Subject: Small ducted camera quadcopter for our catalogue

We sell filming equipment to property videographers, small film crews and college media courses. They want to fly through rooms and close to people, so we need a ducted quadcopter with three-inch propellers. We expect to sell 120 a year.

It must fit a 250 × 210 mm space in a carrying case. Dry mass should be 310 g, without battery and action camera. It carries a 125 g action camera, whose mount has two 3 mm prongs and an M5 cross bolt, and a 160 g four-cell pack (14.8 V, 1,300 mAh, 75 × 35 × 30 mm, XT60 plug). Full thrust should be at least twice the take-off weight, and a flight should last three minutes.

The pilot's video set is fixed: a 9 W unit of 44 × 37.8 × 14.4 mm with two plug-in antennas and a built-in control receiver, and a camera 20 mm wide with M2 side threads. The camera must tilt from level to 25° up. The memory card must come out without tools. We also stock the propellers: 76 mm, three blades, 5 mm bore.

It flies in dry air up to 45 °C. It should survive a 50 N push against a wall, a 60 N landing on one corner, 18 N on the video unit and 12 N on the action camera. The motors must stop when the radio link is lost. Crews need to see it from both sides in a dim hall. Customers repair it themselves with hand tools.

Making one should cost under 350 euros without the video set, and any tooling must pay for itself in the first year.

We have milling, routing, turning, laser cutting, sheet bending, several kinds of printing and an electronics bench. Outside firms mould, cast, laminate, stamp, anodise and etch for us.

## Design

**What the brief asks of the frame**

Take-off mass at the target is 310 + 125 + 160 = 595 g. Twice that weight is 11.7 N, or 2.9 N a rotor. The 60 N corner landing is far larger than any flight load, so it sizes the frame.

**Design decisions**

1. **Four ducts round a narrow body.** The rotors stand 92 mm apart lengthwise and 128 mm across. Each duct is 96 mm over its lip, so the craft measures 188 × 224 mm. Front and rear rings overlap by 4 mm and become one piece. Left and right lips stay 32 mm apart, and the electronics sit low between them. If all four rings touched, the width would fall to 192 mm, but the video unit and camera would have to go above the ducts, and the boards there too or into the rotors' wash.

2. **Motors for a burst, not for steady full throttle.** I buy 1507 outrunners of 3,600 rpm/V, which give 2.65 mN m per ampere.
   - Full thrust of 3.6 N takes 0.034 N m at 38,000 rpm. The current is 0.034 / 0.00265 + 1 = 14 A.
   - The motor's peak is 0.042 N m and its steady rating 0.025 N m, so full throttle is for short bursts.
   - Hover at 0.6 kg takes 0.014 N m, well inside the steady rating.
   - Four motors and 1 A for the electronics draw 57 A through a 60 A plug.

3. **A bottom plate that is also the heat sink.** It is 3 mm aluminium 7075-T6.
   - Take the landing on one arm alone. Where the arm has run clear of its root blend it is 11.7 mm wide and 87 mm from the foot: 60 × 87 / (11.7 × 3² / 6) = 297 MPa. The alloy yields near 480 MPa. A 2 mm plate would see 670 MPa, and 6061-T6 yields near 275 MPa.
   - Carbon laminate would save about 33 g over both plates. It conducts heat poorly through its thickness, so the speed controller would need its own heat sink. I accept the mass. The 2 mm top plate shares the alloy, the cutters and the anodising batch, which keeps cost down.

4. **Getting 16 W out of the speed controller.** Two silicone gap pads, 3.5 mm thick, are squeezed to 3 mm between board and plate. At 6 W/m K and 540 mm² they drop 16 × 0.003 / (6 × 0.00054) = 15 K. The plate's arms lie in the rotors' wash.

5. **Stiff ducts close to the blades.** The throat is 79 mm, 1.5 mm clear of the tips, and straight from 21 to 29 mm above the floor; the blade tips run at about 25 mm. I choose PETG. Flexible polyurethane would spring back after a crash, but it is tens of times softer, and a 50 N push could close the gap onto the blades. The price is that a crash can crack a PETG duct.
   - Moulding loses on volume: a mould of, say, 8,000 euros over 240 pieces adds 33 euros to each in the first year. Printing needs no tool.
   - One shape serves both sides, turned half round.

6. **Holding the ducts without loose joints.** Each side has three posts, screwed from below to the arm tips and the middle of the side strut. Its two eyes grip the standoffs. Each 5 × 40 mm standoff carries three prints of 25, 6 and 9 mm, which fill its length exactly. Ribs in each bore are reamed to 4.95 mm, so the prints grip without clamps or glue.

7. **The video unit on edge.** Standing, it takes 14.4 mm of the 34 mm body and leaves room beside it for capacitor and harness. Its card slot faces up through a window in the top plate. Lying flat, it would be 37.8 mm wide, wider than the body, with its slot under a duct.
   - The height is tight: 37.8 mm of unit, 0.5 mm of tape and 1.8 mm of strap make 40.1 mm between plates 40 mm apart. A 0.8 mm recess leaves 0.7 mm free.
   - The tape conducts the unit's 9 W into the plate.

8. **Guarding the pilot camera.** Two 3.5 mm cheeks, 20 mm apart, are joined by two 4.2 mm aluminium rods. The cheeks reach nearly 4 mm ahead of the lens when it is level, but hardly at all at 25° up. Two M2 screws are both pivot and clamp. The lens meets the rods at 16° down and 32° up.

9. **Battery and action camera on top.** The battery lies on a rubber pad under a 20 mm strap, its front edge flush with the pad's. That sets it 10 mm behind the craft's middle; over the middle, it would leave the front rotors a limit of 1.9 times the weight in level flight. The pad ends short of the card's window. The battery's leads point forward, as the antennas' stalks stand 3 mm behind it. The right antenna's cap clears the battery's top corner by only 0.7 mm; if it touches, its stalk is bent outward by hand. The action camera bolts to three 3 mm fingers with 3.2 mm gaps, above the front standoffs. With 12 N at the cross bolt, 11.5 mm up, the moment on the mount's base is 138 N mm. Over half its 15 mm length that is 18 N, shared by two M3 screws.

10. **Wires, lights and stopping.** Motor leads run along the arms. The battery leads are tied to the top plate, so a pull on the plug stays off the solder pads. The camera's coaxial lead loops over the boards for tilt slack. A light bar on each side faces outward from the outer cleft between two rings; in the inner cleft the ducts would hide it. Its leads run without slack between the rings' skirts, which keep them off the blades. The controller shuts all gates on disarming or a lost link. There is no fuse; pulling the plug is the only hard isolation.

**Making it**

- Plates: drilled and routed from sheet, anodised black.
- Ducts, cheeks, sleeves, cradle, antenna holder, camera mount: filament-printed PETG; standoff bores reamed.
- Standoffs and rods: turned from 6061-T6 bar, tapped, anodised.
- Pads and tape: laser cut.
- Speed controller, flight controller, light bars: etched and reflowed.
- Bought: motors, propellers, video set, plugs, strap, ties, fasteners.

**Putting it together**

1. Screw the motors to the bottom plate. Fit stack screws, thin nuts and thermal pads.
2. Fit the speed controller, capacitor and flight controller; solder and plug in.
3. Screw on the bare standoffs, held by their knurled ends.
4. Lay the tape. Press down the cradle, the camera cage, then the ducts with their light bars. Screw the cradle and the posts from below. Draw the bars' leads taut between the skirts and solder them to the flight controller.
5. Lower in the video unit with antennas and holder; connect it.
6. Add front sleeves, top plate, camera mount, battery pad, lead tie and strap.
7. Check spin directions and cut-off, then fit the propellers.

Thread lock attacks PETG, so only the motor screws and lowest stack nuts get it. The frame, camera mount and cage screws have a nylon patch.

To change a duct, cut the lead tie, take off the top plate, straighten the antennas so that their holder lifts off, pull off the front sleeve, cut the two light-bar ties and remove three screws.

**Check against the brief**

- 120 a year: not shown until the printing hours, for 240 duct pieces among others, are added up. No piece of ours needs a mould or die, so no tooling has to pay for itself.
- Case space: met, 224 × 188 mm in 250 × 210 mm.
- Dry mass 310 g: missed. Plates 73, ducts 68, motors with propellers 76, video set 53 and the rest about 77 make 347 g, before wires. Carbon plates would still leave 347 − 33 = 314 g and take away the heat sink, so I ask the buyer: will 347 g plus wires do?
- Payload and thrust: to be tested. 4 × 3.6 N against 6.2 N (632 g) is 2.3. But the action camera shifts the balance point forward, so in level flight the front rotors set the limit. With the battery over the craft's middle the shift would be 125 × 45.5 / 632 = 9 mm and the limit about 1.9. With the battery 10 mm behind it, the shift is (125 × 45.5 − 160 × 10) / 632 = 6.5 mm and the limit 2 × 3.6 / (0.5 + 6.5 / 92) / 6.2 = 2.0. That takes the bare craft as balanced about its middle, and some 13 g of wires, not yet in the 632 g, uses up the margin, so the limit is to be tested at the finished weight. If it falls short, mass must come off the front.
- Three minutes: to be tested. Hover needs 4 × 38 W at the shafts. At 75% efficiency, plus 10 W for video, 80% of the pack lasts about 4 minutes.
- Video set, battery and the action camera's prongs: met. So are the propellers, whose 5 mm bores fit the motors' M5 shafts. The battery's top stands 21.5 mm above the cross bolt, so whether the camera's body clears it is to be tested.
- Camera tilt: met, to 32° up.
- Card without tools: to be tested. With the battery off, the card comes straight up, but its slot lies 4.5 mm below the plate's top, so fingernails must grip it there.
- 45 °C: to be tested. In still air on a full pack, the light bars' PETG seats may reach about 70 °C, close to softening; if they do, the bars need less current. The plate's own temperature, with 9 W from the video unit and 16 W from the speed controller, must be worked out too, as the PETG cradle stands on it.
- 50 N push: to be tested. How far the throat yields, against its 1.5 mm gap to the blades, must be calculated first.
- 60 N landing: the arms hold where they are clear of holes, at 297 against 480 MPa. The capacitor tie's slot cuts the rear right arm's root, 99 mm from the foot; the stress at its edge must be worked out, and the slot moved if that is too high. The printed foot, post and screw thread are to be tested.
- 18 N on the video unit: to be tested. The tape sees about 0.04 MPa in shear.
- 12 N on the action camera: met with the load at the cross bolt. The camera's centre lies higher, so slip at the bolt is to be tested. Even if four standoffs bent as free cantilevers, they would see 3 × 40 / 10.7 = 11 MPa.
- Link-loss stop: to be tested.
- Visibility in a dim hall: to be tested. Each light bar's face stands 36.7 mm out from the line through its two rotors. Between the bar's ties the lips reach at most √(48² − 33.75²) = 34 mm, so they don't hide it from the side. Whether the bars are bright enough there is still open.
- Hand-tool repair: met for propellers and camera. Whether a duct's press fits, at about 100 N each, come off by hand is to be tested. Motors, boards and light bars need soldering. Does the buyer count a soldering iron as a hand tool? If not, their leads need plugs, which the model doesn't have and which add mass.
- Cost: not costed; parts and labour must be priced against the 350 euros. Printed ducts, one duct shape, flat plates and bought motors serve it.

Other weak spots: all rotors running up together can draw 69 A for tenths of a second, above the plug's rating. The flight controller holds only the mean under 60 A, so the plug's maker must confirm the peak, or the run-up must be slowed. The camera cheeks clear the floor by only 0.6 mm; their lower edge must be raised.

**Lights, link loss and balance before release**

Of all that is still open, three tests come first: the light bars' brightness in a dim hall, since people cannot keep clear of a craft they do not see; the motors' stop on a lost link, since it flies close to them; and the thrust in level flight at the finished weight.

design.py (build123d, millimetres) builds the pieces and their assembly, and ends with product, the parts list, where each made piece names the folder of its shop programs. Its other words: bodies: what moves as one, the first standing still; joins: how the copies of a body hold; joints: a tree, each at 0 in the pose drawn; holds_by: the pair that keeps a setting, or hand, or load; stops: copies that meet at the end of a range; cables: drawn only; order: each copy with the way it comes from, and how far; show: about six seconds of the product at work; in_place: wound, tied or threaded where it sits; carries: the load of its use; yearly: how many are made in a year; spec: the ratings, loads, sizes and flows of such a product; drives: what moves each axis; tools: tool points with their payload; balances: it walks, flies, swims or balances. Part 1 of 2:

FILE: design.py
"""Ducted 3-inch cinewhoop. The nose points to -x, the left side to -y."""
import math

from build123d import *


# Layout
MOTOR_X, MOTOR_Y = 46, 64
STANDOFF_X, STANDOFF_Y = 45.5, 13
STANDOFF_D, STANDOFF_L = 5, 40
STANDOFF_THREAD = 8
KNURL_L = 5  # at both ends of a standoff, its crests flush with the bar
PLATE_Z, PLATE_T, TOP_T = 3, 3, 2
DECK = PLATE_Z + PLATE_T
TOP_Z = DECK + STANDOFF_L
ROOF = TOP_Z + TOP_T
DIAGONAL = math.degrees(math.atan2(MOTOR_Y, MOTOR_X))
MOTOR_R = math.hypot(MOTOR_X, MOTOR_Y)
CORNERS = [(-1, -1), (1, -1), (1, 1), (-1, 1)]  # front left, rear left, rear right, front right
M2_CLEAR, M3_CLEAR, POST_CLEAR = 2.2, 3.2, 2.4
VOLTS, MOTOR_PEAK_A = 14.8, 17  # four cells
VIDEO_VOLTS, VIDEO_WATTS, GATE_VOLTS = 10, 9, 10

# Plates
BODY_L, BODY_W, BODY_R = 99, 34, 4
ARM_ROOT_W, ARM_W, TIP_W, STRUT_W = 15, 8, 7, 3.5
MOTOR_PAD_D, NODE_D = 18, 7
ARM_BLEND, CROTCH_R, STRUT_BLEND, WINDOW_R = 6, 3, 2, 1.2
CLIP_HOLE_D = 5.5
BELLY_WINDOWS = [(-19.5, 13, 17), (-39.5, 11, 15)]  # x, length, width
RECESS_L, RECESS_W, RECESS_R, RECESS_DEPTH = 43.5, 14.4, 1.5, 0.8  # lowers the video unit, so that the strap passes over it
WING_W, WING_L, WING_RAMP = 42, 35, 8
STRAP_SLOT_L, STRAP_SLOT_W, STRAP_SLOT_Y = 33, 2.5, 17.5
TOP_HOLE_D = 21
TOP_END_WINDOW = [(17.5, 0), (39.5, 10), (39.5, 5), (44, 5)]  # the video unit's microSD card comes out through the rear one
TOP_SIDE_WINDOW = [(14.5, 3.5), (36, 13), (9, 13)]
PAD_X, PAD_L, PAD_W, PAD_T = -5.25, 44.5, 30, 3  # the battery's front edge lies flush with the pad's, which puts its middle at x = 10

# Ducts
THROAT_R, LIP_R, SKIRT_T = 39.5, 48, 1.8  # 1.5 clear of the blade tips, since a PETG throat does not yield to them
SKIRT_Z, THROAT_Z, RIM_Z = 21, 29, 37
LIP_NOSE, CROWN_W = 3, 1.5
POST_TOP = RIM_Z - LIP_NOSE - 0.5
POST_R, POST_D, MID_POST_D, WEB_T = 45, 6, 5.5, 3.6
WEB_Z, MID_FLARE_H = 8, 4
FOOT_ROWS = [(0, 9.6, 12), (1.2, 10.8, 14), (3.5, 11.5, 15), (6.5, 11.5, 15), (9, 9.6, 12), (11, 7.2, 8), (13.5, 6.2, 6.4)]  # z, along the arm, across it
POST_PILOT_D, POST_PILOT_L = 1.8, 10
EYE_D, EYE_BORE, EYE_Z, EYE_TAB_W, EYE_TAB_FLARE = 7.8, 5.4, 31, 14, 24
SLEEVE_D = 7.2
RIBS, RIB_W, RIB_L, RIB_TIGHT = 6, 0.9, 3, 0.05
RIB_BORE = STANDOFF_D - RIB_TIGHT
LEAD_IN = 0.3
SLIDE_PLAY = 0.3  # round and between printed pieces
HOLE_PLAY = 0.2  # printed holes come out small
LOWER_L, UPPER_L = EYE_Z - DECK, TOP_Z - RIM_Z  # under and over a duct's eye; the three fill the height between the plates

# LED bars and ties
LED_L, LED_H, LED_T, LED_R, LED_Y, LED_Z = 34, 7, 1.2, 1, 99.5, 26.5  # in the outer clefts, where the ducts do not hide them
LED_PADS = [(-2, 0), (2, 0)]  # plus and ground
TIE_X, TIE_W, TIE_T, TIE_HEAD = 14.5, 2.5, 0.8, (4.5, 4.5, 3.5)
LUG_W, LUG_T = 4.5, 3

# Camera cage
CHEEK_Y, CHEEK_T, CHEEK_EDGE = 10, 3.5, 1.2
CHEEK_CHIN, CHEEK_NOSE, CHEEK_BROW = (-75, 0.6), (-79.5, 21), (-62, 38)
CHEEK_HEEL_X, CHEEK_BACK_X = -59, -BODY_L / 2 - SLIDE_PLAY
RODS = [(-63, 33), (-73.5, 5)]
ROD_D, ROD_THREAD, HEAD_SINK, M2_HEAD_BORE = 4.2, 6.5, 1, 4.2
PIVOT = (-57, 19)  # a key reaches its screws under the ducts' skirts
WASHER_D, WASHER_T = 5, 0.3  # ISO 7089 M2, between lock washer and cheek
LOCK_D, LOCK_BORE, LOCK_T = 4.4, 2.1, 0.5  # DIN 127 M2, pressed flat under the camera's clamp screws
CAMERA_TILT, CAMERA_RANGE = 17, (-33, 15)  # from 16 degrees down to 32 up
CAMERA_W, CAMERA_H, CAMERA_FRONT, CAMERA_BACK = 18, 21, 5.5, 8
COAX_D, COAX_OUTLET, COAX_RISE = 2.2, (7.3, 9.8), 45  # it leaves the camera's upper rear edge aslant
LENS_D, LENS_NECK_D, LENS_REACH, LENS_GLASS_D = 13.5, 11, 19.4, 7.5
LENS_SEAT, LENS_MOUNT, LENS_MOUNT_L = 8, (8, 0.5), 4  # the M8 x 0.5 lens mount

# Action camera clevis: the fingers, gaps and bore of the GoPro mount
CLEVIS_L, CLEVIS_W, CLEVIS_T, CLEVIS_R = 15, 33, 3, 3.5
FINGER_T, FINGER_GAP, FINGER_D, FINGER_H, FINGER_BORE = 3, 3.2, 15, 11.5, 5.3
BOSS_H, BOSS_D, FINGER_BLEND = 2, 10.5, 2.2
CLEVIS_NUT_D, CLEVIS_NUT_L, CLEVIS_NUT_PROUD = 7.2, 4.5, 0.4
CLEVIS_NUT_TIGHT = 0.08  # at the root of its knurl, whose crests melt 0.3 into the boss and are left off

# Motors, size 1507; heights from the mounting face
BELL_D, BELL_Z, RIM_FROM, RIM_TO, SEAT_Z, SEAT_D = 19.3, 3.6, 12.4, 14.3, 16, 9
BASE_D, BASE_T, BOLT_CIRCLE = 16.5, 2.6, 12
TUBE_D, TUBE_TOP = 6.4, 12.2
STATOR_D, STATOR_H, STATOR_Z, YOKE_D, TEETH, TOOTH_W, SHOE_T = 15, 7, 4.4, 8.2, 9, 1.5, 0.6
POLES, MAGNET_T, AIR_GAP = 12, 1.1, 0.15
SHAFT_D, BEARING_D, BEARING_W, BEARING_ZS = 2, 5, 2.5, (1.6, 9.7)
SPOKES, SPOKE_W, STUD_D, STUD_TOP = 4, 2.2, 5, 28.5
BELL_HUB_Z, BELL_BORE, BELL_TIGHT, BELL_SEAT_L = TUBE_TOP + 1.2, 5.2, 0.02, 2.4  # the shaft is pressed into the bell from below
COLLAR_D, COLLAR_T, SHOULDER_D = 7, 0.6, 3.2  # the nut clamps propeller and bell on the shaft's collar; the shoulder stands on the upper bearing's inner ring

# Propellers
PROP_D, BLADES, HUB_D, HUB_H = 76, 3, 11, 6
BLADE_ROWS = [(4, 6, 38, 1.6, 0), (9, 11.5, 32, 1.2, 0.2), (15, 15, 28, 1.1, 0.4), (22, 14.6, 24, 1, 0.6), (30, 12.4, 20, 0.9, 0.3), (38.5, 9, 17, 0.7, -0.4)]  # radius, chord, pitch angle, thickness, sweep
BLADE_PHASES = [1, 34, -20, 17]
SPINS = [1, -1, 1, -1]  # 1: anticlockwise from above

# Board stack: the 20 x 20 mm M3 pattern
STACK_X, STACK_PITCH, STACK_SCREW_L = -19.5, 20, 30
BOARD_T, BOARD_R, BOARD_HOLE = 1.6, 2, 4
ESC_L, ESC_W = 40, 46
FC_L, FC_W = 31, 31
GROMMET_D, GROMMET_FLANGE = 5.6, 1.5
M3_NUT_H, THIN_NUT_H, LOCK_NUT_H = 2.4, 1.5, 4
GROMMET_H = 2 * GROMMET_FLANGE + BOARD_T  # as the nuts squeeze it, from 5.3 free
# A Micro-B plug of the largest size, 10.6 x 8.5, passes over the speed controller, between its motor pads and under the left duct
ESC_Z = DECK + THIN_NUT_H + GROMMET_FLANGE
FC_Z = ESC_Z + GROMMET_H + LOCK_NUT_H
PHASE_XS, PHASE_Y = (7.6, 12.2, 16.8), 21.2  # motor pads, from the middle of the stack
BATTERY_PAD_X, BATTERY_PAD_Y = 17, 3.6
CAP_PAD_X, CAP_PAD_Y, CAP_PITCH = 18.5, 9.3, 5  # the capacitor's own legs are soldered in
FC_LED_PADS = [(-1.5, 13.6), (-4.2, 13.6)]  # plus and ground on the right edge, mirrored on the left
SOCKET_L, SOCKET_H, SOCKET_INSET, PLUG_GRIP = 4.25, 2.9, 1, 1.8  # JST SH, 1 mm pitch
CAP_D, CAP_L, CAP_X, CAP_Y = 10, 13, 10, 15
THERMAL_L, THERMAL_W, THERMAL_T, THERMAL_R, THERMAL_NOTCH = 39, 8.5, 3.5, 1, 7  # gap pads of very soft sheet, notched for the stack nuts; the board squeezes them to 3
THERMAL_Y = (BODY_W - THERMAL_W) / 2
CAP_TIE_X, CAP_SLOT = 14, (2.4, 2.2)

# Video unit and antennas
VIDEO_L, VIDEO_H, VIDEO_T, VIDEO_X, TAPE_T = 44, 37.8, 14.4, 25.5, 0.5
VIDEO_Z = DECK - RECESS_DEPTH + TAPE_T
VIDEO_PORT_Z, VIDEO_COAX_Z, VIDEO_USB_Z = 27, 32, 38.5  # sockets in its front edge
USB_C = (8.4, 2.6, 6.2)  # the USB Type-C receptacle: width, height, depth
COAX_PLUG_W = 9
CARD_SLOT_AT, LINK_BUTTON_AT, STATUS_LIGHT_AT = (11.5, 3.5), (11.5, 0.5), (19, 0.3)
VIDEO_PLAY, CRADLE_WALL, CRADLE_H = 0.2, 1.6, 6
CRADLE_SCREW, CRADLE_BOSS_H = (5.5, -10.5), 7.5
ANTENNA_X, ANTENNA_Y, STALK_D, FERRULE_D, FERRULE_L = 52, 4, 2.6, 3.4, 19
MMCX_D, MMCX_L, MMCX_ZS = 2.8, 3.5, (31, 15)  # MMCX sockets, left and right
ELBOW, ANTENNA_CAP_D, ANTENNA_CAP_H, ANTENNA_NECK = 4, 13, 12.5, 4
ANTENNA_LEFT = [(56, -19.5, 89.5), (0.15, -0.4, 0.9)]  # the end of the stalk, and its heading there
ANTENNA_RIGHT = [(52, 20, 76), (0.03, 0.35, 0.94)]
HOLDER_W, HOLDER_T, HOLDER_R, HOLDER_TOP = 15, 5.8, 2.5, 47.5

# Strap and battery plug
STRAP_X, STRAP_W, STRAP_T, WEBBING_T = 1, 20, 1.8, 1.1  # with its hook and loop tapes, and bare
STRAP_ARCH = [(-20.5, 60.5), (-8, 67), (3, 70.8), (13, 71.8), (23, 68.5), (28, 60), (24.5, 53), (STRAP_SLOT_Y, ROOF + 1.5)]
STRAP_SEAMS, SEAM_D = (0.2, 0.7), 0.6  # along the sewn lap
BUCKLE_BARS, BUCKLE_WIRE = [(-20, 52.5), (-22, 59.5)], 1.6
XT60_L, XT60_W, XT60_T, XT60_AT, XT60_DROOP = 16, 15.6, 8, (27.5, 9), 20
LEAD_TIE_X = -12.7

MIN_Z = (Align.CENTER, Align.CENTER, Align.MIN)
MAX_Z = (Align.CENTER, Align.CENTER, Align.MAX)


def polar(radius, angle):
    return radius * math.cos(math.radians(angle)), radius * math.sin(math.radians(angle))


def four(x, y):
    return [(sx * x, sy * y) for sx, sy in CORNERS]


def heading(sx, sy):
    """The direction of the arm in that corner."""
    return math.degrees(math.atan2(sy * MOTOR_Y, sx * MOTOR_X))


MOTORS = four(MOTOR_X, MOTOR_Y)
STANDOFFS = four(STANDOFF_X, STANDOFF_Y)
STACK = four(STACK_PITCH / 2, STACK_PITCH / 2)
STACK_HOLES = [(STACK_X + x, y) for x, y in STACK]
POSTS = four(*polar(MOTOR_R + POST_R, DIAGONAL))
MID_POSTS = [(0, -MOTOR_Y), (0, MOTOR_Y)]
MOTOR_BOLTS = [polar(BOLT_CIRCLE / 2, 45 + 90 * k) for k in range(4)]
MOTOR_PLACES = [Location((x, y, DECK), (0, 0, heading(*corner))) for (x, y), corner in zip(MOTORS, CORNERS)]
MOTOR_HOLES = [tuple((place * Pos(x, y)).position)[:2] for place in MOTOR_PLACES for x, y in MOTOR_BOLTS]
CAP_SLOTS = [(CAP_TIE_X, CAP_Y + side * (CAP_D + TIE_T) / 2) for side in (-1, 1)]


# ---------------------------------------------------------------- plates

def bottom_plate_outline():
    with BuildSketch() as plate:
        RectangleRounded(BODY_L, BODY_W, BODY_R)
        with Locations(*[Rot(0, 0, heading(*corner)) for corner in CORNERS]):
            Polygon((0, -ARM_ROOT_W / 2), (MOTOR_R, -ARM_W / 2), (MOTOR_R, ARM_W / 2), (0, ARM_ROOT_W / 2), align=None)
        fillet([v for v in plate.vertices() if abs(abs(v.Y) - BODY_W / 2) < 0.01 and abs(v.X) < BODY_L / 4], ARM_BLEND)
        with Locations(*MID_POSTS):
            Rectangle(2 * MOTOR_X, STRUT_W)
        fillet([v for v in plate.vertices() if abs(abs(v.Y) - MOTOR_Y + STRUT_W / 2) < 0.01 and abs(v.X) < MOTOR_X], CROTCH_R)
        with Locations(*[Location(at, heading(*corner)) for at, corner in zip(MOTORS, CORNERS)]):
            Circle(MOTOR_PAD_D / 2)
            with Locations((POST_R / 2, 0)):
                SlotCenterToCenter(POST_R, TIP_W)
        with Locations(*MID_POSTS):
            Circle(NODE_D / 2)
        rims = [(centre, MOTOR_PAD_D / 2) for centre in MOTORS] + [(centre, NODE_D / 2) for centre in MID_POSTS]
        ends = plate.edges().filter_by(GeomType.LINE).vertices()
        fillet([v for v in ends if any(abs(math.dist((v.X, v.Y), centre) - r) < 0.01 for centre, r in rims)], STRUT_BLEND)
        for x, length, width in BELLY_WINDOWS:
            with Locations((x, 0)):
                RectangleRounded(length, width, STRUT_BLEND, mode=Mode.SUBTRACT)
        with Locations(*CAP_SLOTS):  # for the capacitor's tie
            SlotCenterToCenter(*CAP_SLOT, mode=Mode.SUBTRACT)
    return plate.sketch


BOTTOM_HOLES = {M2_CLEAR: MOTOR_HOLES, POST_CLEAR: POSTS + MID_POSTS + [CRADLE_SCREW], M3_CLEAR: STANDOFFS + STACK_HOLES, CLIP_HOLE_D: MOTORS}
TOP_HOLES = {M3_CLEAR: STANDOFFS}


def recess_outline():
    with BuildSketch() as recess:
        with Locations((VIDEO_X, 0)):
            RectangleRounded(RECESS_L, RECESS_W, RECESS_R)
    return recess.sketch


def make_bottom_plate():
    outline, recess = bottom_plate_outline(), recess_outline()
    with BuildPart() as plate:
        extrude(outline, PLATE_T)
        for d, places in BOTTOM_HOLES.items():
            with Locations(*places):
                Hole(d / 2)
        with BuildSketch(Plane.XY.offset(PLATE_T)):
            add(recess)
        extrude(amount=-RECESS_DEPTH, mode=Mode.SUBTRACT)
    return plate.part


def top_plate_outline():
    with BuildSketch() as plate:
        RectangleRounded(BODY_L, BODY_W, BODY_R)
        wing = [(WING_L / 2 + WING_RAMP, BODY_W / 2), (WING_L / 2, WING_W / 2)]
        half = wing + [(-x, y) for x, y in reversed(wing)]
        Polygon(*half, *[(-x, -y) for x, y in half], align=None)
        fillet([v for v in plate.vertices() if abs(v.X) < WING_L], ARM_BLEND)
        with BuildSketch(mode=Mode.PRIVATE) as windows:
            Polygon(*[(x, -y) for x, y in TOP_END_WINDOW], *TOP_END_WINDOW[:0:-1], align=None)
            Polygon(*TOP_SIDE_WINDOW, align=None)
            Polygon(*[(x, -y) for x, y in reversed(TOP_SIDE_WINDOW)], align=None)
            fillet(windows.vertices(), WINDOW_R)
        with PolarLocations(0, 2):
            add(windows.sketch, mode=Mode.SUBTRACT)
        Circle(TOP_HOLE_D / 2, mode=Mode.SUBTRACT)
        with GridLocations(0, 2 * STRAP_SLOT_Y, 1, 2):
            SlotOverall(STRAP_SLOT_L, STRAP_SLOT_W, mode=Mode.SUBTRACT)
    return plate.sketch


def make_top_plate():
    outline = top_plate_outline()
    with BuildPart() as plate:
        extrude(outline, TOP_T)
        with Locations(*STANDOFFS):
            Hole(M3_CLEAR / 2)
    return plate.part


def make_battery_pad():
    with BuildPart() as pad:
        with BuildSketch():
            RectangleRounded(PAD_L, PAD_W, 0.5)
        extrude(amount=PAD_T)
    return pad.part


def make_video_tape():  # heat-conducting: the bottom plate is the video unit's heat sink
    with BuildPart() as tape:
        with BuildSketch():
            RectangleRounded(VIDEO_L - 4, VIDEO_T - 2, 1)
        extrude(amount=TAPE_T)
    return tape.part


def make_thermal_pad():  # soft and insulating: it leads the speed controller's heat into the bottom plate, whose arms lie in the rotors' wash
    with BuildPart() as pad:
        with BuildSketch() as outline:
            Rectangle(THERMAL_L, THERMAL_W)
            with Locations(*[(x, THERMAL_Y + y + THERMAL_NOTCH / 2) for x, y in STACK[:2]]):
                SlotCenterToCenter(THERMAL_NOTCH, THERMAL_NOTCH, rotation=90, mode=Mode.SUBTRACT)
            fillet([v for v in outline.vertices() if abs(v.Y) > THERMAL_W / 2 - 0.01], THERMAL_R)
        extrude(amount=THERMAL_T)
    return pad.part


# ---------------------------------------------------------------- printed pieces

def ribbed_bore(length):
    """The room for a standoff: a bore with a band of ribs and a lead-in at each end."""
    crest, mouth = RIB_BORE / 2, EYE_BORE / 2 + LEAD_IN
    with BuildPart() as bore:
        with BuildSketch():
            Circle(EYE_BORE / 2)
            with PolarLocations(EYE_BORE / 2, RIBS):
                Rectangle(EYE_BORE / 2, RIB_W, mode=Mode.SUBTRACT)
            Circle(crest)
        extrude(amount=length)
        if length > 2 * RIB_L:
            with Locations((0, 0, length / 2)):
                Cylinder(EYE_BORE / 2, length - 2 * RIB_L)
        with Locations(Pos(0, 0, 0), Location((0, 0, length), (180, 0, 0))):
            Cone(mouth, mouth - 2 * LEAD_IN, 3 * LEAD_IN, align=MIN_Z)
    return bore.part


def duct_ring():
    """One ring: a straight throat, a bell mouth, a round lip, and a hollow flank down to the skirt."""
    crown = LIP_R - LIP_NOSE
    under = Vector(crown, RIM_Z - LIP_NOSE) + Vector(polar(LIP_NOSE, -55))
    with BuildPart() as ring:
        with BuildSketch(Plane.XZ):
            with BuildLine():
                throat = Polyline((THROAT_R + SKIRT_T, SKIRT_Z), (THROAT_R, SKIRT_Z), (THROAT_R, THROAT_Z))
                mouth = Bezier(throat @ 1, (THROAT_R, RIM_Z - LIP_NOSE), (THROAT_R + SKIRT_T, RIM_Z), (crown - CROWN_W, RIM_Z))
                top = Line(mouth @ 1, (crown, RIM_Z))
                lip = TangentArc(top @ 1, under, tangent=(1, 0))
                Spline(lip @ 1, throat @ 0, tangents=(lip % 1, (0, -1)))
            make_face()
        revolve(axis=Axis.Z)
    return ring.part


def duct_leg():
    """Foot, post and web, with the arm along +x and the post on the z axis."""
    with BuildPart() as leg:
        for z, along, across in FOOT_ROWS:
            with BuildSketch(Plane.XY.offset(z)):
                Ellipse(along / 2, across / 2)
        loft()
        with Locations((0, 0, DECK)):
            Cylinder(POST_D / 2, POST_TOP - DECK, align=MIN_Z)
        with BuildSketch(Plane.XZ):
            skirt = THROAT_R + SKIRT_T / 2 - POST_R
            Polygon((skirt + 0.5, WEB_Z), (0, WEB_Z), (0, EYE_Z - 1), (skirt, EYE_Z - 1), (skirt, SKIRT_Z + 1), align=None)
        extrude(amount=WEB_T / 2, both=True)
    return leg.part


def make_duct_pair():
    """The left pair, about the middle post; the right pair is the same piece turned round."""
    ring, leg, bore = duct_ring(), duct_leg(), ribbed_bore(RIM_Z - EYE_Z)
    posts = [(x, y + MOTOR_Y) for x, y in POSTS[:2]]
    eye_y, lug_y = MOTOR_Y - STANDOFF_Y, MOTOR_Y - LED_Y
    with BuildPart() as duct:
        with GridLocations(2 * MOTOR_X, 0, 2, 1):
            add(ring)
        with Locations(*[Location(post, heading(*corner)) for post, corner in zip(posts, CORNERS)]):
            add(leg)
        with Locations((0, 0, DECK)):
            Cylinder(MID_POST_D / 2, POST_TOP - DECK, align=MIN_Z)
            Cone(NODE_D / 2, MID_POST_D / 2, MID_FLARE_H, align=MIN_Z)
        with BuildSketch(Plane.XY.offset(EYE_Z)):  # eyes for the standoffs
            for side in (-1, 1):
                with Locations((side * STANDOFF_X, eye_y)):
                    Circle(EYE_D / 2)
                    Trapezoid(EYE_TAB_W, eye_y - LIP_R + LIP_NOSE + 1, 90 - EYE_TAB_FLARE, align=(Align.CENTER, Align.MAX))
        extrude(amount=RIM_Z - EYE_Z)
        with Locations(*[(side * TIE_X, lug_y, LED_Z - LED_H / 2) for side in (-1, 1)]):  # seats of the LED bar
            Box(LUG_W, LUG_T, POST_TOP - LED_Z + LED_H / 2, align=(Align.CENTER, Align.MIN, Align.MIN))
        with Locations(*[(side * TIE_X, lug_y + LUG_T, SKIRT_Z) for side in (-1, 1)]):  # ways for its ties
            Box(TIE_W + 0.6, TIE_T + 0.6, RIM_Z, align=(Align.CENTER, Align.MIN, Align.MIN), mode=Mode.SUBTRACT)
        with BuildSketch() as pockets:  # each foot drops over its arm's tip; open below
            with Locations(*[Location(post, heading(*corner)) for post, corner in zip(posts, CORNERS)]):
                with Locations((-TIP_W, 0)):
                    SlotCenterToCenter(2 * TIP_W, TIP_W + 2 * SLIDE_PLAY)
        extrude(amount=DECK, mode=Mode.SUBTRACT)
        extrude(offset(pockets.sketch, LEAD_IN, mode=Mode.PRIVATE), 2 * LEAD_IN, taper=45, mode=Mode.SUBTRACT)
        with Locations(*[(x, y, DECK) for x, y in posts + [(0, 0)]]):
            Cylinder(POST_PILOT_D / 2, POST_PILOT_L, align=MIN_Z, mode=Mode.SUBTRACT)
        with Locations(*[(side * STANDOFF_X, eye_y, EYE_Z) for side in (-1, 1)]):
            add(bore, mode=Mode.SUBTRACT)
    return duct.part


def make_cheek_right():
    shoulder, bore = DECK + LOWER_L, ribbed_bore(LOWER_L)
    with BuildPart() as cheek:
        with BuildSketch(Plane.XZ.offset(-CHEEK_Y)):
            with BuildLine():
                ThreePointArc(CHEEK_CHIN, CHEEK_NOSE, CHEEK_BROW)
                Polyline(CHEEK_BROW, (CHEEK_BACK_X - 0.5, shoulder), (-STANDOFF_X, shoulder), (-STANDOFF_X, DECK), (CHEEK_BACK_X, DECK),
                         (CHEEK_BACK_X, PLATE_Z), (CHEEK_HEEL_X, CHEEK_CHIN[1]), CHEEK_CHIN)
            make_face()
        extrude(amount=-CHEEK_T)
        fillet(cheek.edges().filter_by(GeomType.CIRCLE), CHEEK_EDGE)
        with Locations((-STANDOFF_X, STANDOFF_Y, DECK)):
            Cylinder(EYE_D / 2, LOWER_L, align=MIN_Z)
            add(bore, mode=Mode.SUBTRACT)
        for places, sink_d, depth in ((RODS, M2_HEAD_BORE, HEAD_SINK), ([PIVOT], WASHER_D + 0.4, HEAD_SINK + LOCK_T + WASHER_T)):
            with Locations(*[Location((x, CHEEK_Y + CHEEK_T, z), (-90, 0, 0)) for x, z in places]):
                CounterBoreHole((M2_CLEAR + HOLE_PLAY) / 2, sink_d / 2, depth)
    return cheek.part


def make_cheek_left():
    right = make_cheek_right()
    with BuildPart() as cheek:
        add(right)
        mirror(about=Plane.XZ, mode=Mode.REPLACE)
    return cheek.part


def make_front_sleeve():
    bore = ribbed_bore(UPPER_L)
    with BuildPart() as tube:
        Cylinder(SLEEVE_D / 2, UPPER_L, align=MIN_Z)
        add(bore, mode=Mode.SUBTRACT)
    return tube.part


def make_video_cradle():
    """The two rear sleeves in one print with a rim round the video unit's foot, and a well that guards the right antenna's plug and keeps it in."""
    bore, sleeves = ribbed_bore(LOWER_L), STANDOFFS[1:3]
    length, width, well = VIDEO_L + 2 * VIDEO_PLAY, VIDEO_T + 2 * VIDEO_PLAY, ELBOW + 2 * VIDEO_PLAY
    back = VIDEO_X + length / 2
    with BuildPart() as cradle:
        with BuildSketch():  # rim
            with Locations((VIDEO_X, 0)):
                RectangleRounded(length + 2 * CRADLE_WALL, width + 2 * CRADLE_WALL, CRADLE_WALL)
                Rectangle(length, width, mode=Mode.SUBTRACT)
        extrude(amount=CRADLE_H)
        chamfer(cradle.faces().sort_by(Axis.Z)[-1].inner_wires()[0].edges(), LEAD_IN)
        with BuildSketch():
            with Locations(*sleeves):
                Circle(SLEEVE_D / 2)
            with Locations(*[(back, side * (STANDOFF_Y + width / 2) / 2) for side in (-1, 1)]):  # webs
                Rectangle(2 * CRADLE_WALL, STANDOFF_Y - width / 2)
            with Locations((back, ANTENNA_Y)):  # well
                RectangleRounded(ANTENNA_X + well / 2 + CRADLE_WALL - back, well + 2 * CRADLE_WALL, 1, align=(Align.MIN, Align.CENTER))
                Rectangle(CRADLE_WALL, width / 2 - ANTENNA_Y, align=(Align.MIN, Align.MIN))
        extrude(amount=LOWER_L)
        with Locations((back, ANTENNA_Y, CRADLE_H)):
            Box(ANTENNA_X + well / 2 - back, well, LOWER_L, align=(Align.MIN, Align.CENTER, Align.MIN), mode=Mode.SUBTRACT)
        with BuildSketch(Plane.XY.offset(LOWER_L)):
            with Locations((ANTENNA_X + well / 2 + LEAD_IN, ANTENNA_Y)):
                Rectangle(2 * well, well + 2 * LEAD_IN, align=(Align.MAX, Align.CENTER))
        extrude(amount=-2 * LEAD_IN, taper=45, mode=Mode.SUBTRACT)
        with Locations(CRADLE_SCREW):
            Cylinder(MID_POST_D / 2, CRADLE_BOSS_H, align=MIN_Z)
            Hole(POST_PILOT_D / 2)
        with Locations(*sleeves):
            add(bore, mode=Mode.SUBTRACT)
    return cradle.part


FINGER_PITCH = FINGER_T + FINGER_GAP
BOSS_Y = FINGER_PITCH + FINGER_T / 2 + BOSS_H


def make_clevis():
    with BuildPart() as clevis:
        with BuildSketch():
            RectangleRounded(CLEVIS_L, CLEVIS_W, CLEVIS_R)
        extrude(amount=CLEVIS_T)
        for y in (-FINGER_PITCH, 0, FINGER_PITCH):
            with BuildSketch(Plane.XZ.offset(y)):
                Rectangle(FINGER_D, FINGER_H, align=(Align.CENTER, Align.MIN))
                with Locations((0, FINGER_H)):
                    Circle(FINGER_D / 2)
            extrude(amount=FINGER_T / 2, both=True)
        fillet([e for e in clevis.edges().filter_by(Axis.X) if abs(e.center().Z - CLEVIS_T) < 0.01 and abs(abs(e.center().Y) - BOSS_Y + BOSS_H) < 0.01], FINGER_BLEND)
        with Locations(Location((0, BOSS_H - BOSS_Y, FINGER_H), (90, 0, 0))):
            Cone(FINGER_D / 2 - 0.3, BOSS_D / 2, BOSS_H, align=MIN_Z)
        with Locations(Location((0, -BOSS_Y, FINGER_H), (90, 0, 0))):
            CounterBoreHole(FINGER_BORE / 2, (CLEVIS_NUT_D - CLEVIS_NUT_TIGHT) / 2, CLEVIS_NUT_L - CLEVIS_NUT_PROUD)
        with GridLocations(0, 2 * STANDOFF_Y, 1, 2):
            Hole((M3_CLEAR + HOLE_PLAY) / 2)
    return clevis.part


def make_antenna_holder():
    """Two eyes on the rear standoffs, whose arms hold the video unit's upper corner, and a bridge that guides the stalks and keeps the left plug in."""
    reach, flank, back_x = ANTENNA_X - STANDOFF_X, VIDEO_T / 2 + VIDEO_PLAY, VIDEO_X + VIDEO_L / 2 + VIDEO_PLAY - STANDOFF_X
    bore = ribbed_bore(UPPER_L)
    with BuildPart() as holder:
        with BuildSketch():
            with GridLocations(0, 2 * STANDOFF_Y, 1, 2):
                Circle(EYE_D / 2)
            arm = [(0, STANDOFF_Y + EYE_D / 2), (-EYE_D / 2, STANDOFF_Y), (-EYE_D / 2, flank + LEAD_IN), (LEAD_IN - EYE_D / 2, flank), (back_x, flank)]
            back = [(reach, HOLDER_W / 2), (EYE_D / 2 - 1, STANDOFF_Y + 2)]
            half = back + arm
            Polygon(*half, *[(x, -y) for x, y in reversed(half)], align=None)
        extrude(amount=UPPER_L)
        with BuildSketch():
            with Locations((BODY_L / 2 - STANDOFF_X + SLIDE_PLAY, 0)):
                RectangleRounded(HOLDER_T, HOLDER_W, HOLDER_R, align=(Align.MIN, Align.CENTER))
        extrude(amount=HOLDER_TOP - RIM_Z)
        with GridLocations(0, 2 * STANDOFF_Y, 1, 2):
            add(bore, mode=Mode.SUBTRACT)
        with BuildSketch():  # a way for each stalk, open toward the video unit
            for side, d in ((-1, FERRULE_D), (1, STALK_D)):
                with Locations((reach / 2, side * ANTENNA_Y)):
                    SlotCenterToCenter(reach, d + SLIDE_PLAY)
        extrude(amount=HOLDER_TOP - RIM_Z, mode=Mode.SUBTRACT)
    return holder.part


# ---------------------------------------------------------------- turned pieces

ROD_CHAMFER = 0.3
PILOT_PAST = 3  # pitches of drilled hole beyond the thread
M2, M3 = (2, 0.4), (3, 0.5)  # size, pitch


def tapped_rod(d, length, size, pitch, depth):
    with BuildPart() as rod:
        Cylinder(d / 2, length, align=MIN_Z)
        chamfer(rod.edges().filter_by(GeomType.CIRCLE), ROD_CHAMFER)
        with Locations(Location((0, 0, length)), Rot(180, 0, 0)):
            Cylinder(size / 2, depth, align=MAX_Z, mode=Mode.SUBTRACT)
            Cylinder((size - pitch) / 2, depth + PILOT_PAST * pitch, align=MAX_Z, mode=Mode.SUBTRACT)
    return rod.part


def make_standoff():
    return tapped_rod(STANDOFF_D, STANDOFF_L, *M3, STANDOFF_THREAD)


def make_cage_rod():
    return tapped_rod(ROD_D, 2 * CHEEK_Y, *M2, ROD_THREAD)


# ---------------------------------------------------------------- circuit boards

def stack_board(length, width):
    with BuildPart() as board:
        with BuildSketch():
            RectangleRounded(length, width, BOARD_R)
        extrude(amount=BOARD_T)
        with Locations(*STACK):
            Hole(BOARD_HOLE / 2)
    return board.part


def make_speed_controller():
    return stack_board(ESC_L, ESC_W)


def make_flight_controller():
    return stack_board(FC_L, FC_W)


def make_led_bar():
    with BuildPart() as board:
        with BuildSketch():
            RectangleRounded(LED_L, LED_H, LED_R)
        extrude(amount=LED_T)
    return board.part


# ---------------------------------------------------------------- the motor, a bought unit

MAGNET_R = STATOR_D / 2 + AIR_GAP


def ring(outside, inside, z, height):
    with BuildPart() as part:
        with Locations((0, 0, z)):
            Cylinder(outside / 2, height, align=MIN_Z)
        Hole(inside / 2)
    return part.part


def make_motor_base():
    with BuildPart() as base:
        Cylinder(BASE_D / 2, BASE_T, align=MIN_Z)
        chamfer(base.edges().sort_by(Axis.Z)[-1], 0.4)
        Cylinder(TUBE_D / 2, TUBE_TOP, align=MIN_Z)
        with Locations((-BASE_D / 2, 0, 0)):  # sleeve over the three leads
            Box(6, 5, BASE_T - 0.2, align=MIN_Z)
        Hole(BEARING_D / 2 - 0.4)
        Cylinder(BEARING_D / 2, BEARING_ZS[0] + BEARING_W, align=MIN_Z, mode=Mode.SUBTRACT)
        with Locations((0, 0, BEARING_ZS[1])):
            Cylinder(BEARING_D / 2, BEARING_W, align=MIN_Z, mode=Mode.SUBTRACT)
        with Locations(*MOTOR_BOLTS):
            Hole(1)
    return base.part


def make_stator():
    with BuildPart() as stator:
        with BuildSketch(Plane.XY.offset(STATOR_Z)):
            Circle(STATOR_D / 2)
            Circle(STATOR_D / 2 - SHOE_T, mode=Mode.SUBTRACT)
            with PolarLocations(STATOR_D / 2, TEETH, 180 / TEETH):
                Rectangle(4 * SHOE_T, 1.2, mode=Mode.SUBTRACT)
            with PolarLocations(0, TEETH):
                Rectangle(STATOR_D / 2 - SHOE_T / 2, TOOTH_W, align=(Align.MIN, Align.CENTER))
            Circle(YOKE_D / 2)
            Circle(TUBE_D / 2, mode=Mode.SUBTRACT)
        extrude(amount=STATOR_H)
    return stator.part


def make_windings():
    inner, outer = YOKE_D / 2 + 0.1, STATOR_D / 2 - SHOE_T - 0.4
    with BuildPart(mode=Mode.PRIVATE) as coil:
        for x, build in ((inner, 0.7), (outer, 1.3)):
            with BuildSketch(Plane.YZ.offset(x)):
                with Locations((0, STATOR_Z + STATOR_H / 2)):
                    RectangleRounded(TOOTH_W + 2 * build, STATOR_H + 2 * build, build)
        loft()
        with Locations((0, 0, STATOR_Z)):
            Box(STATOR_D, TOOTH_W, STATOR_H, align=MIN_Z, mode=Mode.SUBTRACT)
    links = ring(2 * outer - 1, 2 * outer - 2.5, STATOR_Z - 1.5, 0.8)  # the links between the coils
    with BuildPart() as windings:
        with PolarLocations(0, TEETH):
            add(coil.part)
        add(links)
    return windings.part


def make_bearing_outer():  # 2 x 5 x 2.5
    return ring(BEARING_D, 3.3, 0, BEARING_W)


def make_bearing_inner():
    return ring(3.2, SHAFT_D, 0, BEARING_W)


def make_flux_ring():
    return ring(BELL_D, 2 * (MAGNET_R + MAGNET_T), BELL_Z, RIM_FROM - BELL_Z)


def make_magnets():  # twelve arcs on their bed of adhesive
    blank = ring(2 * (MAGNET_R + MAGNET_T), 2 * MAGNET_R, STATOR_Z - 0.3, STATOR_H + 0.6)
    with BuildPart() as magnets:
        add(blank)
        with PolarLocations(MAGNET_R, POLES):
            Box(2 * MAGNET_T - 0.4, 0.7, 2 * SEAT_Z, mode=Mode.SUBTRACT)
    return magnets.part


def make_bell():
    rim = MAGNET_R + MAGNET_T
    with BuildPart() as bell:
        with BuildSketch(Plane.XZ):
            Polygon((BELL_BORE / 2, BELL_HUB_Z), (SEAT_D / 2, BELL_HUB_Z), (rim - 0.4, RIM_FROM + 0.7), (rim - 0.4, RIM_FROM), (BELL_D / 2, RIM_FROM),
                    (BELL_D / 2, RIM_TO - 0.4), (BELL_D / 2 - 0.4, RIM_TO), (rim, RIM_TO), (SEAT_D / 2, SEAT_Z - 0.8), (SEAT_D / 2, SEAT_Z), (BELL_BORE / 2, SEAT_Z), align=None)
        revolve(axis=Axis.Z)
        with BuildSketch() as windows:
            Circle(rim - 0.2)
            Circle(SEAT_D / 2 + 0.1, mode=Mode.SUBTRACT)
            with PolarLocations(0, SPOKES):
                Rectangle(BELL_D, SPOKE_W, align=(Align.MIN, Align.CENTER), mode=Mode.SUBTRACT)
            fillet(windows.vertices(), 0.8)
        extrude(amount=SEAT_Z, mode=Mode.SUBTRACT)
    return bell.part


CLIP_Z, CLIP_T, SHIM_T = 0.9, 0.4, 0.3


def make_motor_shaft():
    with BuildPart() as shaft:
        with Locations((0, 0, CLIP_Z - 0.6)):
            Cylinder(SHAFT_D / 2, SEAT_Z, align=MIN_Z)
        with Locations((0, 0, BELL_HUB_Z)):
            Cylinder(SHOULDER_D / 2, BELL_HUB_Z - TUBE_TOP, align=MAX_Z)
            Cylinder(COLLAR_D / 2, COLLAR_T, align=MAX_Z)
            Cylinder((BELL_BORE + BELL_TIGHT) / 2, BELL_SEAT_L, align=MIN_Z)
            Cylinder(STUD_D / 2, STUD_TOP - BELL_HUB_Z, align=MIN_Z)
        chamfer(shaft.edges().sort_by(Axis.Z)[-1], 0.5)
        with BuildSketch(Plane.XY.offset(CLIP_Z)):
            Circle(SHAFT_D)
            Circle(0.75, mode=Mode.SUBTRACT)
        extrude(amount=CLIP_T, mode=Mode.SUBTRACT)
    return shaft.part


def make_motor_clip():
    blank = ring(4, 1.5, CLIP_Z, CLIP_T)
    with BuildPart() as clip:
        add(blank)
        Box(4, 1.2, 4, align=(Align.MIN, Align.CENTER, Align.MIN), mode=Mode.SUBTRACT)
    return clip.part


def make_motor_shim():
    return ring(3.2, SHAFT_D, CLIP_Z + CLIP_T, SHIM_T)


def make_propeller_ccw():
    with BuildPart(mode=Mode.PRIVATE) as blade:
        for radius, chord, pitch, thick, sweep in BLADE_ROWS:
            with BuildSketch(Plane.YZ.offset(radius)):
                with BuildLine(Location((sweep, HUB_H / 2), pitch)):
                    camber = 0.04 * chord
                    Spline((-chord / 2, 0.1), (chord / 8, camber + thick / 2), (chord / 2, 0.15))
                    Line((chord / 2, 0.15), (chord / 2, -0.15))
                    Spline((chord / 2, -0.15), (chord / 8, camber - thick / 2), (-chord / 2, -0.1))
                    Line((-chord / 2, -0.1), (-chord / 2, 0.1))
                make_face()
        loft()
        Cylinder(PROP_D / 2, 4 * HUB_H, mode=Mode.INTERSECT)
    with BuildPart() as propeller:
        Cylinder(HUB_D / 2, HUB_H, align=MIN_Z)
        with PolarLocations(0, BLADES):
            add(blade.part)
        Hole(STUD_D / 2 + 0.025)
    return propeller.part


def make_propeller_cw():
    other = make_propeller_ccw()
    with BuildPart() as propeller:
        add(other)
        mirror(about=Plane.XZ, mode=Mode.REPLACE)
    return propeller.part


# ---------------------------------------------------------------- video, strap and wiring, bought

def make_video_unit():
    """Standing on its long edge, about the middle of that edge."""
    with BuildPart() as unit:
        Box(VIDEO_L, VIDEO_T, VIDEO_H, align=MIN_Z)
        fillet(unit.edges().filter_by(Axis.Y), 2)
        chamfer(unit.faces().filter_by(Axis.Y).edges(), 0.8)
        with Locations((*CARD_SLOT_AT, VIDEO_H)):  # card slot and link button lie under the top plate's rear window, the status light just behind it
            Box(11.5, 1.4, 6, mode=Mode.SUBTRACT)
        with Locations((*LINK_BUTTON_AT, VIDEO_H), (*STATUS_LIGHT_AT, VIDEO_H)):
            Hole(0.7, 1)
        with Locations((0, 5.5, VIDEO_H), (0, -5.5, VIDEO_H)):  # seams of the two covers
            Box(VIDEO_L, 0.3, 0.6, mode=Mode.SUBTRACT)
        with Locations(*[Location((VIDEO_L / 2, side * ANTENNA_Y, z - VIDEO_Z), (0, 90, 0)) for side, z in zip((-1, 1), MMCX_ZS)]):
            Hole(MMCX_D / 2, MMCX_L)
        with Locations((-VIDEO_L / 2, 0, VIDEO_PORT_Z - VIDEO_Z)):  # harness socket
            Box(2 * PLUG_L, plug_width(6), PLUG_H, mode=Mode.SUBTRACT)
        with Locations((-VIDEO_L / 2, 0, VIDEO_COAX_Z - VIDEO_Z)):  # camera socket
            Box(2 * PLUG_L, COAX_PLUG_W, PLUG_H, mode=Mode.SUBTRACT)
        with BuildSketch(Plane.YZ.offset(-VIDEO_L / 2)):  # USB-C socket, with the open bay over the stack before it
            with Locations((0, VIDEO_USB_Z - VIDEO_Z)):
                SlotOverall(*USB_C[:2])
        extrude(amount=USB_C[2], mode=Mode.SUBTRACT)
    return unit.part


def make_camera():
    """About its pivot, looking along -x."""
    with BuildPart() as camera:
        with Locations(((CAMERA_BACK - CAMERA_FRONT) / 2, 0, 0)):
            Box(CAMERA_FRONT + CAMERA_BACK, CAMERA_W, CAMERA_H)
        fillet(camera.edges(), 2.5)
        Cylinder(4, 2 * CHEEK_Y, rotation=(90, 0, 0))
        with Locations(Location((-CAMERA_FRONT, 0, 0), (0, -90, 0))):
            Cylinder(LENS_NECK_D / 2 + 0.5, LENS_SEAT - CAMERA_FRONT, align=MIN_Z)
        with Locations(Location((-LENS_SEAT, 0, 0), (0, -90, 0))):
            Hole(LENS_MOUNT[0] / 2, LENS_MOUNT_L + 1)
        with Locations(Location((0, CHEEK_Y, 0), (-90, 0, 0)), Location((0, -CHEEK_Y, 0), (90, 0, 0))):
            Hole(1, 4)
    return camera.part


def make_camera_lens():
    back, mount_r = LENS_MOUNT_L - LENS_SEAT, LENS_MOUNT[0] / 2
    with BuildPart() as lens:
        with BuildSketch():
            with BuildLine():
                barrel = Polyline((-LENS_REACH + 0.8, LENS_GLASS_D / 2 - 0.6), (-LENS_REACH, LENS_GLASS_D / 2), (-LENS_REACH, LENS_D / 2 - 0.4), (-LENS_REACH + 0.4, LENS_D / 2),
                                  (-LENS_REACH + 5, LENS_D / 2), (-LENS_SEAT - 1.5, LENS_NECK_D / 2), (-LENS_SEAT, LENS_NECK_D / 2),
                                  (-LENS_SEAT, mount_r), (back, mount_r), (back, 0), (-LENS_REACH + 0.1, 0))
                TangentArc(barrel @ 1, barrel @ 0, tangent=(0, 1))
            make_face()
        revolve(axis=Axis.X)
    return lens.part


def antenna(side, socket_z, bend):
    """An MMCX elbow, a ferrule, the coaxial stalk as it is bent by hand, and the cap."""
    end, way = bend
    foot = Vector(ANTENNA_X, side * ANTENNA_Y, socket_z)
    straight = Vector(ANTENNA_X, side * ANTENNA_Y, max(HOLDER_TOP, socket_z + FERRULE_L + 0.5))
    with BuildPart() as aerial:
        with BuildLine() as path:
            Line(foot, straight)
            Spline(straight, end, tangents=((0, 0, 1), way), tangent_scalars=(0.8, 0.8))
        with BuildSketch(Plane(foot)):
            Circle(STALK_D / 2)
        sweep(path=path.line)
        with Locations(foot):
            Box(ELBOW, ELBOW, ELBOW)
            Cylinder(FERRULE_D / 2, FERRULE_L, align=MIN_Z)
            Cylinder(MMCX_D / 2, ANTENNA_X - VIDEO_X - VIDEO_L / 2 + MMCX_L, rotation=(0, -90, 0), align=MIN_Z)
        top = Plane(end, z_dir=way)
        r, seam = ANTENNA_CAP_D / 2, ANTENNA_NECK + 2.5
        with BuildSketch(Plane(end, x_dir=top.x_dir, z_dir=-top.y_dir)) as cap:
            Polygon((0, -0.5), (1.8, -0.5), (3, 1.5), (3, ANTENNA_NECK), (r, ANTENNA_NECK), (r, seam - 0.2), (r - 0.2, seam), (r, seam + 0.2),
                    (r - 0.3, ANTENNA_NECK + ANTENNA_CAP_H), (0, ANTENNA_NECK + ANTENNA_CAP_H), align=None)
            fillet([v for v in cap.vertices() if v.X > r - 1 and abs(v.Y - seam) > 1], 1.5)
        revolve(axis=Axis(end, way))
    return aerial.part


def make_antenna_left():
    return antenna(-1, MMCX_ZS[0], ANTENNA_LEFT)


def make_antenna_right():
    return antenna(1, MMCX_ZS[1], ANTENNA_RIGHT)

def make_strap():
    """From the buckle's lower bar through both slots and over the empty battery seat; the tail folds back on itself."""
    low, high = BUCKLE_BARS
    under = TOP_Z - STRAP_T / 2
    with BuildPart() as strap:
        with BuildSketch(Plane.YZ):
            with BuildLine():
                arch = Spline(*STRAP_ARCH)
                FilletPolyline(arch @ 1, (STRAP_SLOT_Y, under), (-STRAP_SLOT_Y, under), (-STRAP_SLOT_Y, ROOF + 1.5), radius=WEBBING_T)
                Line((-STRAP_SLOT_Y, ROOF + 1.4), low)
            trace(line_width=STRAP_T)
            with BuildLine():
                tail = Spline((high[0], high[1] + 1.2), (-15, 64.8), (-6, 68.8))
                Line((low[0] + 1, low[1]), (high[0] + 1.5, high[1]))
            trace(line_width=1.6 * WEBBING_T)
            with Locations(low, high):
                Circle(BUCKLE_WIRE / 2 + WEBBING_T + 0.3)
            with Locations(arch @ 1):
                Circle(STRAP_T / 2 + 0.05)
            with Locations(low, high):
                Circle(BUCKLE_WIRE / 2, mode=Mode.SUBTRACT)
            with Locations(*[tail @ at + (tail % at).rotate(Axis.Z, 90) * 0.8 * WEBBING_T for at in STRAP_SEAMS]):
                Circle(SEAM_D / 2, mode=Mode.SUBTRACT)
        extrude(amount=STRAP_W / 2, both=True)
    return strap.part


def make_buckle():
    (y0, z0), (y1, z1) = BUCKLE_BARS
    frame = Plane((0, (y0 + y1) / 2, (z0 + z1) / 2), x_dir=(1, 0, 0), z_dir=(0, z0 - z1, y1 - y0))
    with BuildSketch(frame) as loop:
        RectangleRounded(STRAP_W + 2 * BUCKLE_WIRE + 0.4, math.dist(*BUCKLE_BARS), BUCKLE_WIRE)
    path = loop.sketch.wire()
    with BuildPart() as buckle:
        with BuildSketch(Plane(path @ 0, z_dir=path % 0)):
            Circle(BUCKLE_WIRE / 2)
        sweep(path=path)
    return buckle.part


XT60_PINS = (4.2, 11.4)  # XT60: pins 7.2 apart, minus on the chamfered side


def make_battery_plug():
    """About the lower edge of its mouth; the leads come from -x."""
    with BuildPart() as plug:
        with BuildSketch(Plane.YZ) as shell:
            Rectangle(XT60_T, XT60_W, align=(Align.CENTER, Align.MIN))
            chamfer(shell.vertices().group_by(Axis.Y)[0], 2.4)
        extrude(amount=-XT60_L)
        extrude(offset(shell.sketch, -0.8, mode=Mode.PRIVATE), -XT60_L / 2, mode=Mode.SUBTRACT)
        with Locations(*[Location((-1, 0, z), (0, -90, 0)) for z in XT60_PINS]):
            Cylinder(1.75, XT60_L + 2, align=MIN_Z)
    return plug.part


PLUG_L, PLUG_H, PLUG_TIGHT = 3, 1.9, 0.04  # the part of a JST SH plug that enters its socket, and its friction lock


def plug_width(ways):
    return ways + 0.6


def socket(ways):
    """On the board at z = 0, its mouth at x = 0 and facing -x."""
    with BuildPart() as body:
        Box(SOCKET_L, ways + 2, SOCKET_H, align=(Align.MIN, Align.CENTER, Align.MIN))
        with Locations((0, 0, SOCKET_H / 2)):
            Box(2 * PLUG_L, plug_width(ways), PLUG_H, mode=Mode.SUBTRACT)
    return body.part


def signal_plug(ways):
    with BuildPart() as body:
        Box(PLUG_L, plug_width(ways) + PLUG_TIGHT, PLUG_H, align=(Align.MIN, Align.CENTER, Align.CENTER))
        Box(PLUG_GRIP, ways + 1.8, SOCKET_H - 0.2, align=(Align.MAX, Align.CENTER, Align.CENTER))
    return body.part


def make_camera_plug():
    with BuildPart() as body:
        Box(PLUG_L, COAX_PLUG_W + PLUG_TIGHT, PLUG_H, align=(Align.MIN, Align.CENTER, Align.CENTER))
        Box(PLUG_GRIP, COAX_PLUG_W + 1.2, COAX_D + 0.6, align=(Align.MAX, Align.CENTER, Align.CENTER))
    return body.part


def make_capacitor():
    with BuildPart() as can:
        Cylinder(CAP_D / 2, CAP_L, rotation=(0, 90, 0))
        fillet(can.edges().filter_by(GeomType.CIRCLE), 0.6)
    return can.part


def make_grommet():
    blank = ring(GROMMET_D, 3, 0, GROMMET_H)
    groove = ring(2 * GROMMET_D, BOARD_HOLE, GROMMET_FLANGE, BOARD_T)
    with BuildPart() as grommet:
        add(blank)
        chamfer(grommet.edges().filter_by(GeomType.CIRCLE).group_by(SortBy.RADIUS)[-1], 0.5)
        add(groove, mode=Mode.SUBTRACT)
    return grommet.part


def cable_tie(inside, head):
    """A closed tie round the outline inside (y, z), with its head at that point."""
    with BuildPart() as tie:
        with BuildSketch(Plane.YZ):
            add(offset(inside, TIE_T, mode=Mode.PRIVATE))
            with Locations(head):
                RectangleRounded(TIE_HEAD[2], TIE_HEAD[0], 0.6)
            add(inside, mode=Mode.SUBTRACT)
        extrude(amount=TIE_W / 2, both=True)
        with Locations((0, *head)):
            Box(TIE_HEAD[1], TIE_HEAD[2] - 0.2, TIE_HEAD[0] - 0.2)
    return tie.part


def make_led_tie():
    """Round the end of a bar, its seat and the duct's lip; y outward from the bar's seat."""
    with BuildSketch() as inside:
        Polygon((-LUG_T, LED_Z - LED_H / 2), (LED_T, LED_Z - LED_H / 2), (LED_T, LED_Z + LED_H / 2), (1.9, RIM_Z - LIP_NOSE - 1), (1.9, RIM_Z - 1.5), (0, RIM_Z), (-LUG_T, RIM_Z), align=None)
    return cable_tie(inside.sketch, (LED_T + TIE_HEAD[2] / 2, LED_Z))


def make_capacitor_tie():
    with BuildSketch() as inside:
        Circle(CAP_D / 2)
        Rectangle(CAP_D, CAP_D / 2 + PLATE_T, align=(Align.CENTER, Align.MAX))
    return cable_tie(inside.sketch, ((CAP_D + TIE_HEAD[2]) / 2, 0))


def make_lead_tie():
    """Through the right strap slot and round both battery leads, aslant, so that a pull on the plug stays off the pads."""
    web = STRAP_SLOT_Y + STRAP_SLOT_W / 2
    with BuildSketch() as inside:
        Polygon((web, -2.7), (21.5, -5.5), (24.5, -9), (27.5, -8.5), (27.5, -3.5), (24.5, 1), (WING_W / 2, 2.7), (web, 2.7), align=None)
    return cable_tie(inside.sketch, (19.5, -6.8))


def make_harness_tie():
    with BuildSketch() as inside:
        SlotOverall(8, 6.4, rotation=90)
    return cable_tie(inside.sketch, (0, 4 + TIE_HEAD[0] / 2))


# ---------------------------------------------------------------- fasteners

def screw(d, length, head, socket_af=0.0):
    """head: (radius, z) from the rim of its bearing face to its top."""
    with BuildPart() as part:
        with BuildSketch(Plane.XZ):
            Polygon((0, -length), (0.38 * d, -length), (d / 2, 0.12 * d - length), (d / 2, 0), *head, (0, head[-1][1]), align=None)
        revolve(axis=Axis.Z)
        with BuildSketch(Plane.XY.offset(head[-1][1])):
            RegularPolygon(socket_af / 2, 6, major_radius=False)
        extrude(amount=-0.6 * head[-1][1], mode=Mode.SUBTRACT)
    return part.part


def button_screw(length):  # ISO 7380 M3
    with BuildPart() as part:
        with BuildSketch(Plane.XZ):
            with BuildLine():
                shank = Polyline((1.2, 1.65), (0, 1.65), (0, -length), (1.15, -length), (1.5, 0.35 - length), (1.5, 0), (2.85, 0), (2.85, 0.25))
                RadiusArc(shank @ 1, shank @ 0, -3)
            make_face()
        revolve(axis=Axis.Z)
        with BuildSketch(Plane.XY.offset(1.65)):
            RegularPolygon(1, 6, major_radius=False)
        extrude(amount=-1.1, mode=Mode.SUBTRACT)
    return part.part


def cap_screw(length):  # ISO 4762 M2
    return screw(2, length, [(1.9, 0), (1.9, 1.8), (1.75, 2)], 1.5)


def make_post_screw():
    with BuildPart() as part:
        with BuildSketch(Plane.XZ):
            Polygon((0, -9.5), (0.2, -9.5), (1.1, -7.75), (1.1, 0), (2.1, 0), (2.1, 1.05), (1.4, 1.8), (0, 1.8), align=None)
        revolve(axis=Axis.Z)
        with Locations((0, 0, 1.8)):
            Box(2.2, 0.5, 2, mode=Mode.SUBTRACT)
            Box(0.5, 2.2, 2, mode=Mode.SUBTRACT)
    return part.part


def nut(d, flats, height, collar=0.0, flange=0.0):
    with BuildPart() as part:
        with BuildSketch():
            RegularPolygon(flats / 2, 6, major_radius=False)
        extrude(amount=height)
        with BuildSketch(Plane.XZ):
            Polygon((0, 0), (flats / 2, 0), (flats * 0.6, flats * 0.07), (flats * 0.6, height - flats * 0.07), (flats / 2, height), (0, height), align=None)
        revolve(axis=Axis.Z, mode=Mode.INTERSECT)
        if collar:
            Cylinder(flats * 0.47, height + collar, align=MIN_Z)
            fillet(part.edges().sort_by(Axis.Z)[-1], collar / 4)
            with Locations((0, 0, height + collar)):  # the nylon ring lies under the rolled rim
                Cylinder(d * 0.6, collar / 5, align=MAX_Z, mode=Mode.SUBTRACT)
        if flange:
            Cylinder(flange / 2, 0.6, align=MIN_Z)
            with Locations((0, 0, 0.6)):
                Cone(flange / 2, flats / 2 - 0.2, 0.7, align=MIN_Z)
        Hole(d / 2)
    return part.part


def make_lock_washer():
    blank = ring(LOCK_D, LOCK_BORE, 0, LOCK_T)
    with BuildPart() as washer:
        add(blank)
        with Locations(Location((LOCK_D / 2, 0, LOCK_T / 2), (30, 0, 0))):
            Box(LOCK_D, 0.2, 4 * LOCK_T, mode=Mode.SUBTRACT)
    return washer.part


def make_clevis_nut():
    blank = ring(CLEVIS_NUT_D, 5, 0, CLEVIS_NUT_L)
    with BuildPart() as part:
        add(blank)
        chamfer(part.edges().filter_by(GeomType.CIRCLE), 0.25)
    return part.part


# ---------------------------------------------------------------- places

SIDES = [Rot(0, 0, 0), Rot(0, 0, 180)]  # left, right
UP = Rot(180, 0, 0)  # a screw that goes in from below
ROTOR_PLACES = [Location((x, y, DECK), (0, 0, phase)) for (x, y), phase in zip(MOTORS, BLADE_PHASES)]
CAMERA_PLACE = Location((PIVOT[0], 0, PIVOT[1]), (0, CAMERA_TILT, 0))
XT60_PLACE = Location((*XT60_AT, ROOF), (0, XT60_DROOP, 0))
LED_PLACES = [side * Location((0, -LED_Y, LED_Z), (90, 0, 0)) for side in SIDES]
ESC_SOCKET = Pos(STACK_X - ESC_L / 2 + SOCKET_INSET, 0, ESC_Z + BOARD_T)
FC_SOCKET = Pos(STACK_X - FC_L / 2 + SOCKET_INSET, 0, FC_Z + BOARD_T)
VIDEO_SOCKET = Location((STACK_X + FC_L / 2 - SOCKET_INSET, 0, FC_Z + BOARD_T), (0, 0, 180))
VIDEO_PORT = Pos(VIDEO_X - VIDEO_L / 2, 0, VIDEO_PORT_Z)
COAX_PORT = Pos(VIDEO_X - VIDEO_L / 2, 0, VIDEO_COAX_Z)
IN_SOCKET = Pos(0, 0, SOCKET_H / 2)
HARNESS_TIE = Location((24, -11.3, 26.5), (0, -60, 0))


def through_cheeks(x, z):
    y = CHEEK_Y + CHEEK_T - HEAD_SINK
    return [Location((x, -y, z), (90, 0, 0)), Location((x, y, z), (-90, 0, 0))]


if __name__ == "__main__":
    duct_pair, standoff, cage_rod, led_bar = make_duct_pair(), make_standoff(), make_cage_rod(), make_led_bar()
    front_sleeve, grommet, led_tie, thermal_pad = make_front_sleeve(), make_grommet(), make_led_tie(), make_thermal_pad()
    base, stator, windings, outer, inner = make_motor_base(), make_stator(), make_windings(), make_bearing_outer(), make_bearing_inner()
    bell, flux_ring, magnets, shaft, clip, shim = make_bell(), make_flux_ring(), make_magnets(), make_motor_shaft(), make_motor_clip(), make_motor_shim()
    ccw, cw, prop_nut = make_propeller_ccw(), make_propeller_cw(), nut(5, 8, 3.4, collar=1.8, flange=10.6)
    m3x8, m3x10, m3x30, m2x5, m2x6, m2x8 = button_screw(8), button_screw(10), button_screw(STACK_SCREW_L), cap_screw(5), cap_screw(6), cap_screw(8)
    post_screw, m3_thin_nut, m3_lock_nut = make_post_screw(), nut(3, 5.5, THIN_NUT_H), nut(3, 5.5, M3_NUT_H, collar=LOCK_NUT_H - M3_NUT_H)
    socket8, plug8, plug6 = socket(8), signal_plug(8), signal_plug(6)
    lock_washer, washer = make_lock_washer(), ring(WASHER_D, M2_CLEAR, 0, WASHER_T)
    assembly = Compound(children=[
        Pos(0, 0, PLATE_Z) * make_bottom_plate(),  # Bottom plate-1
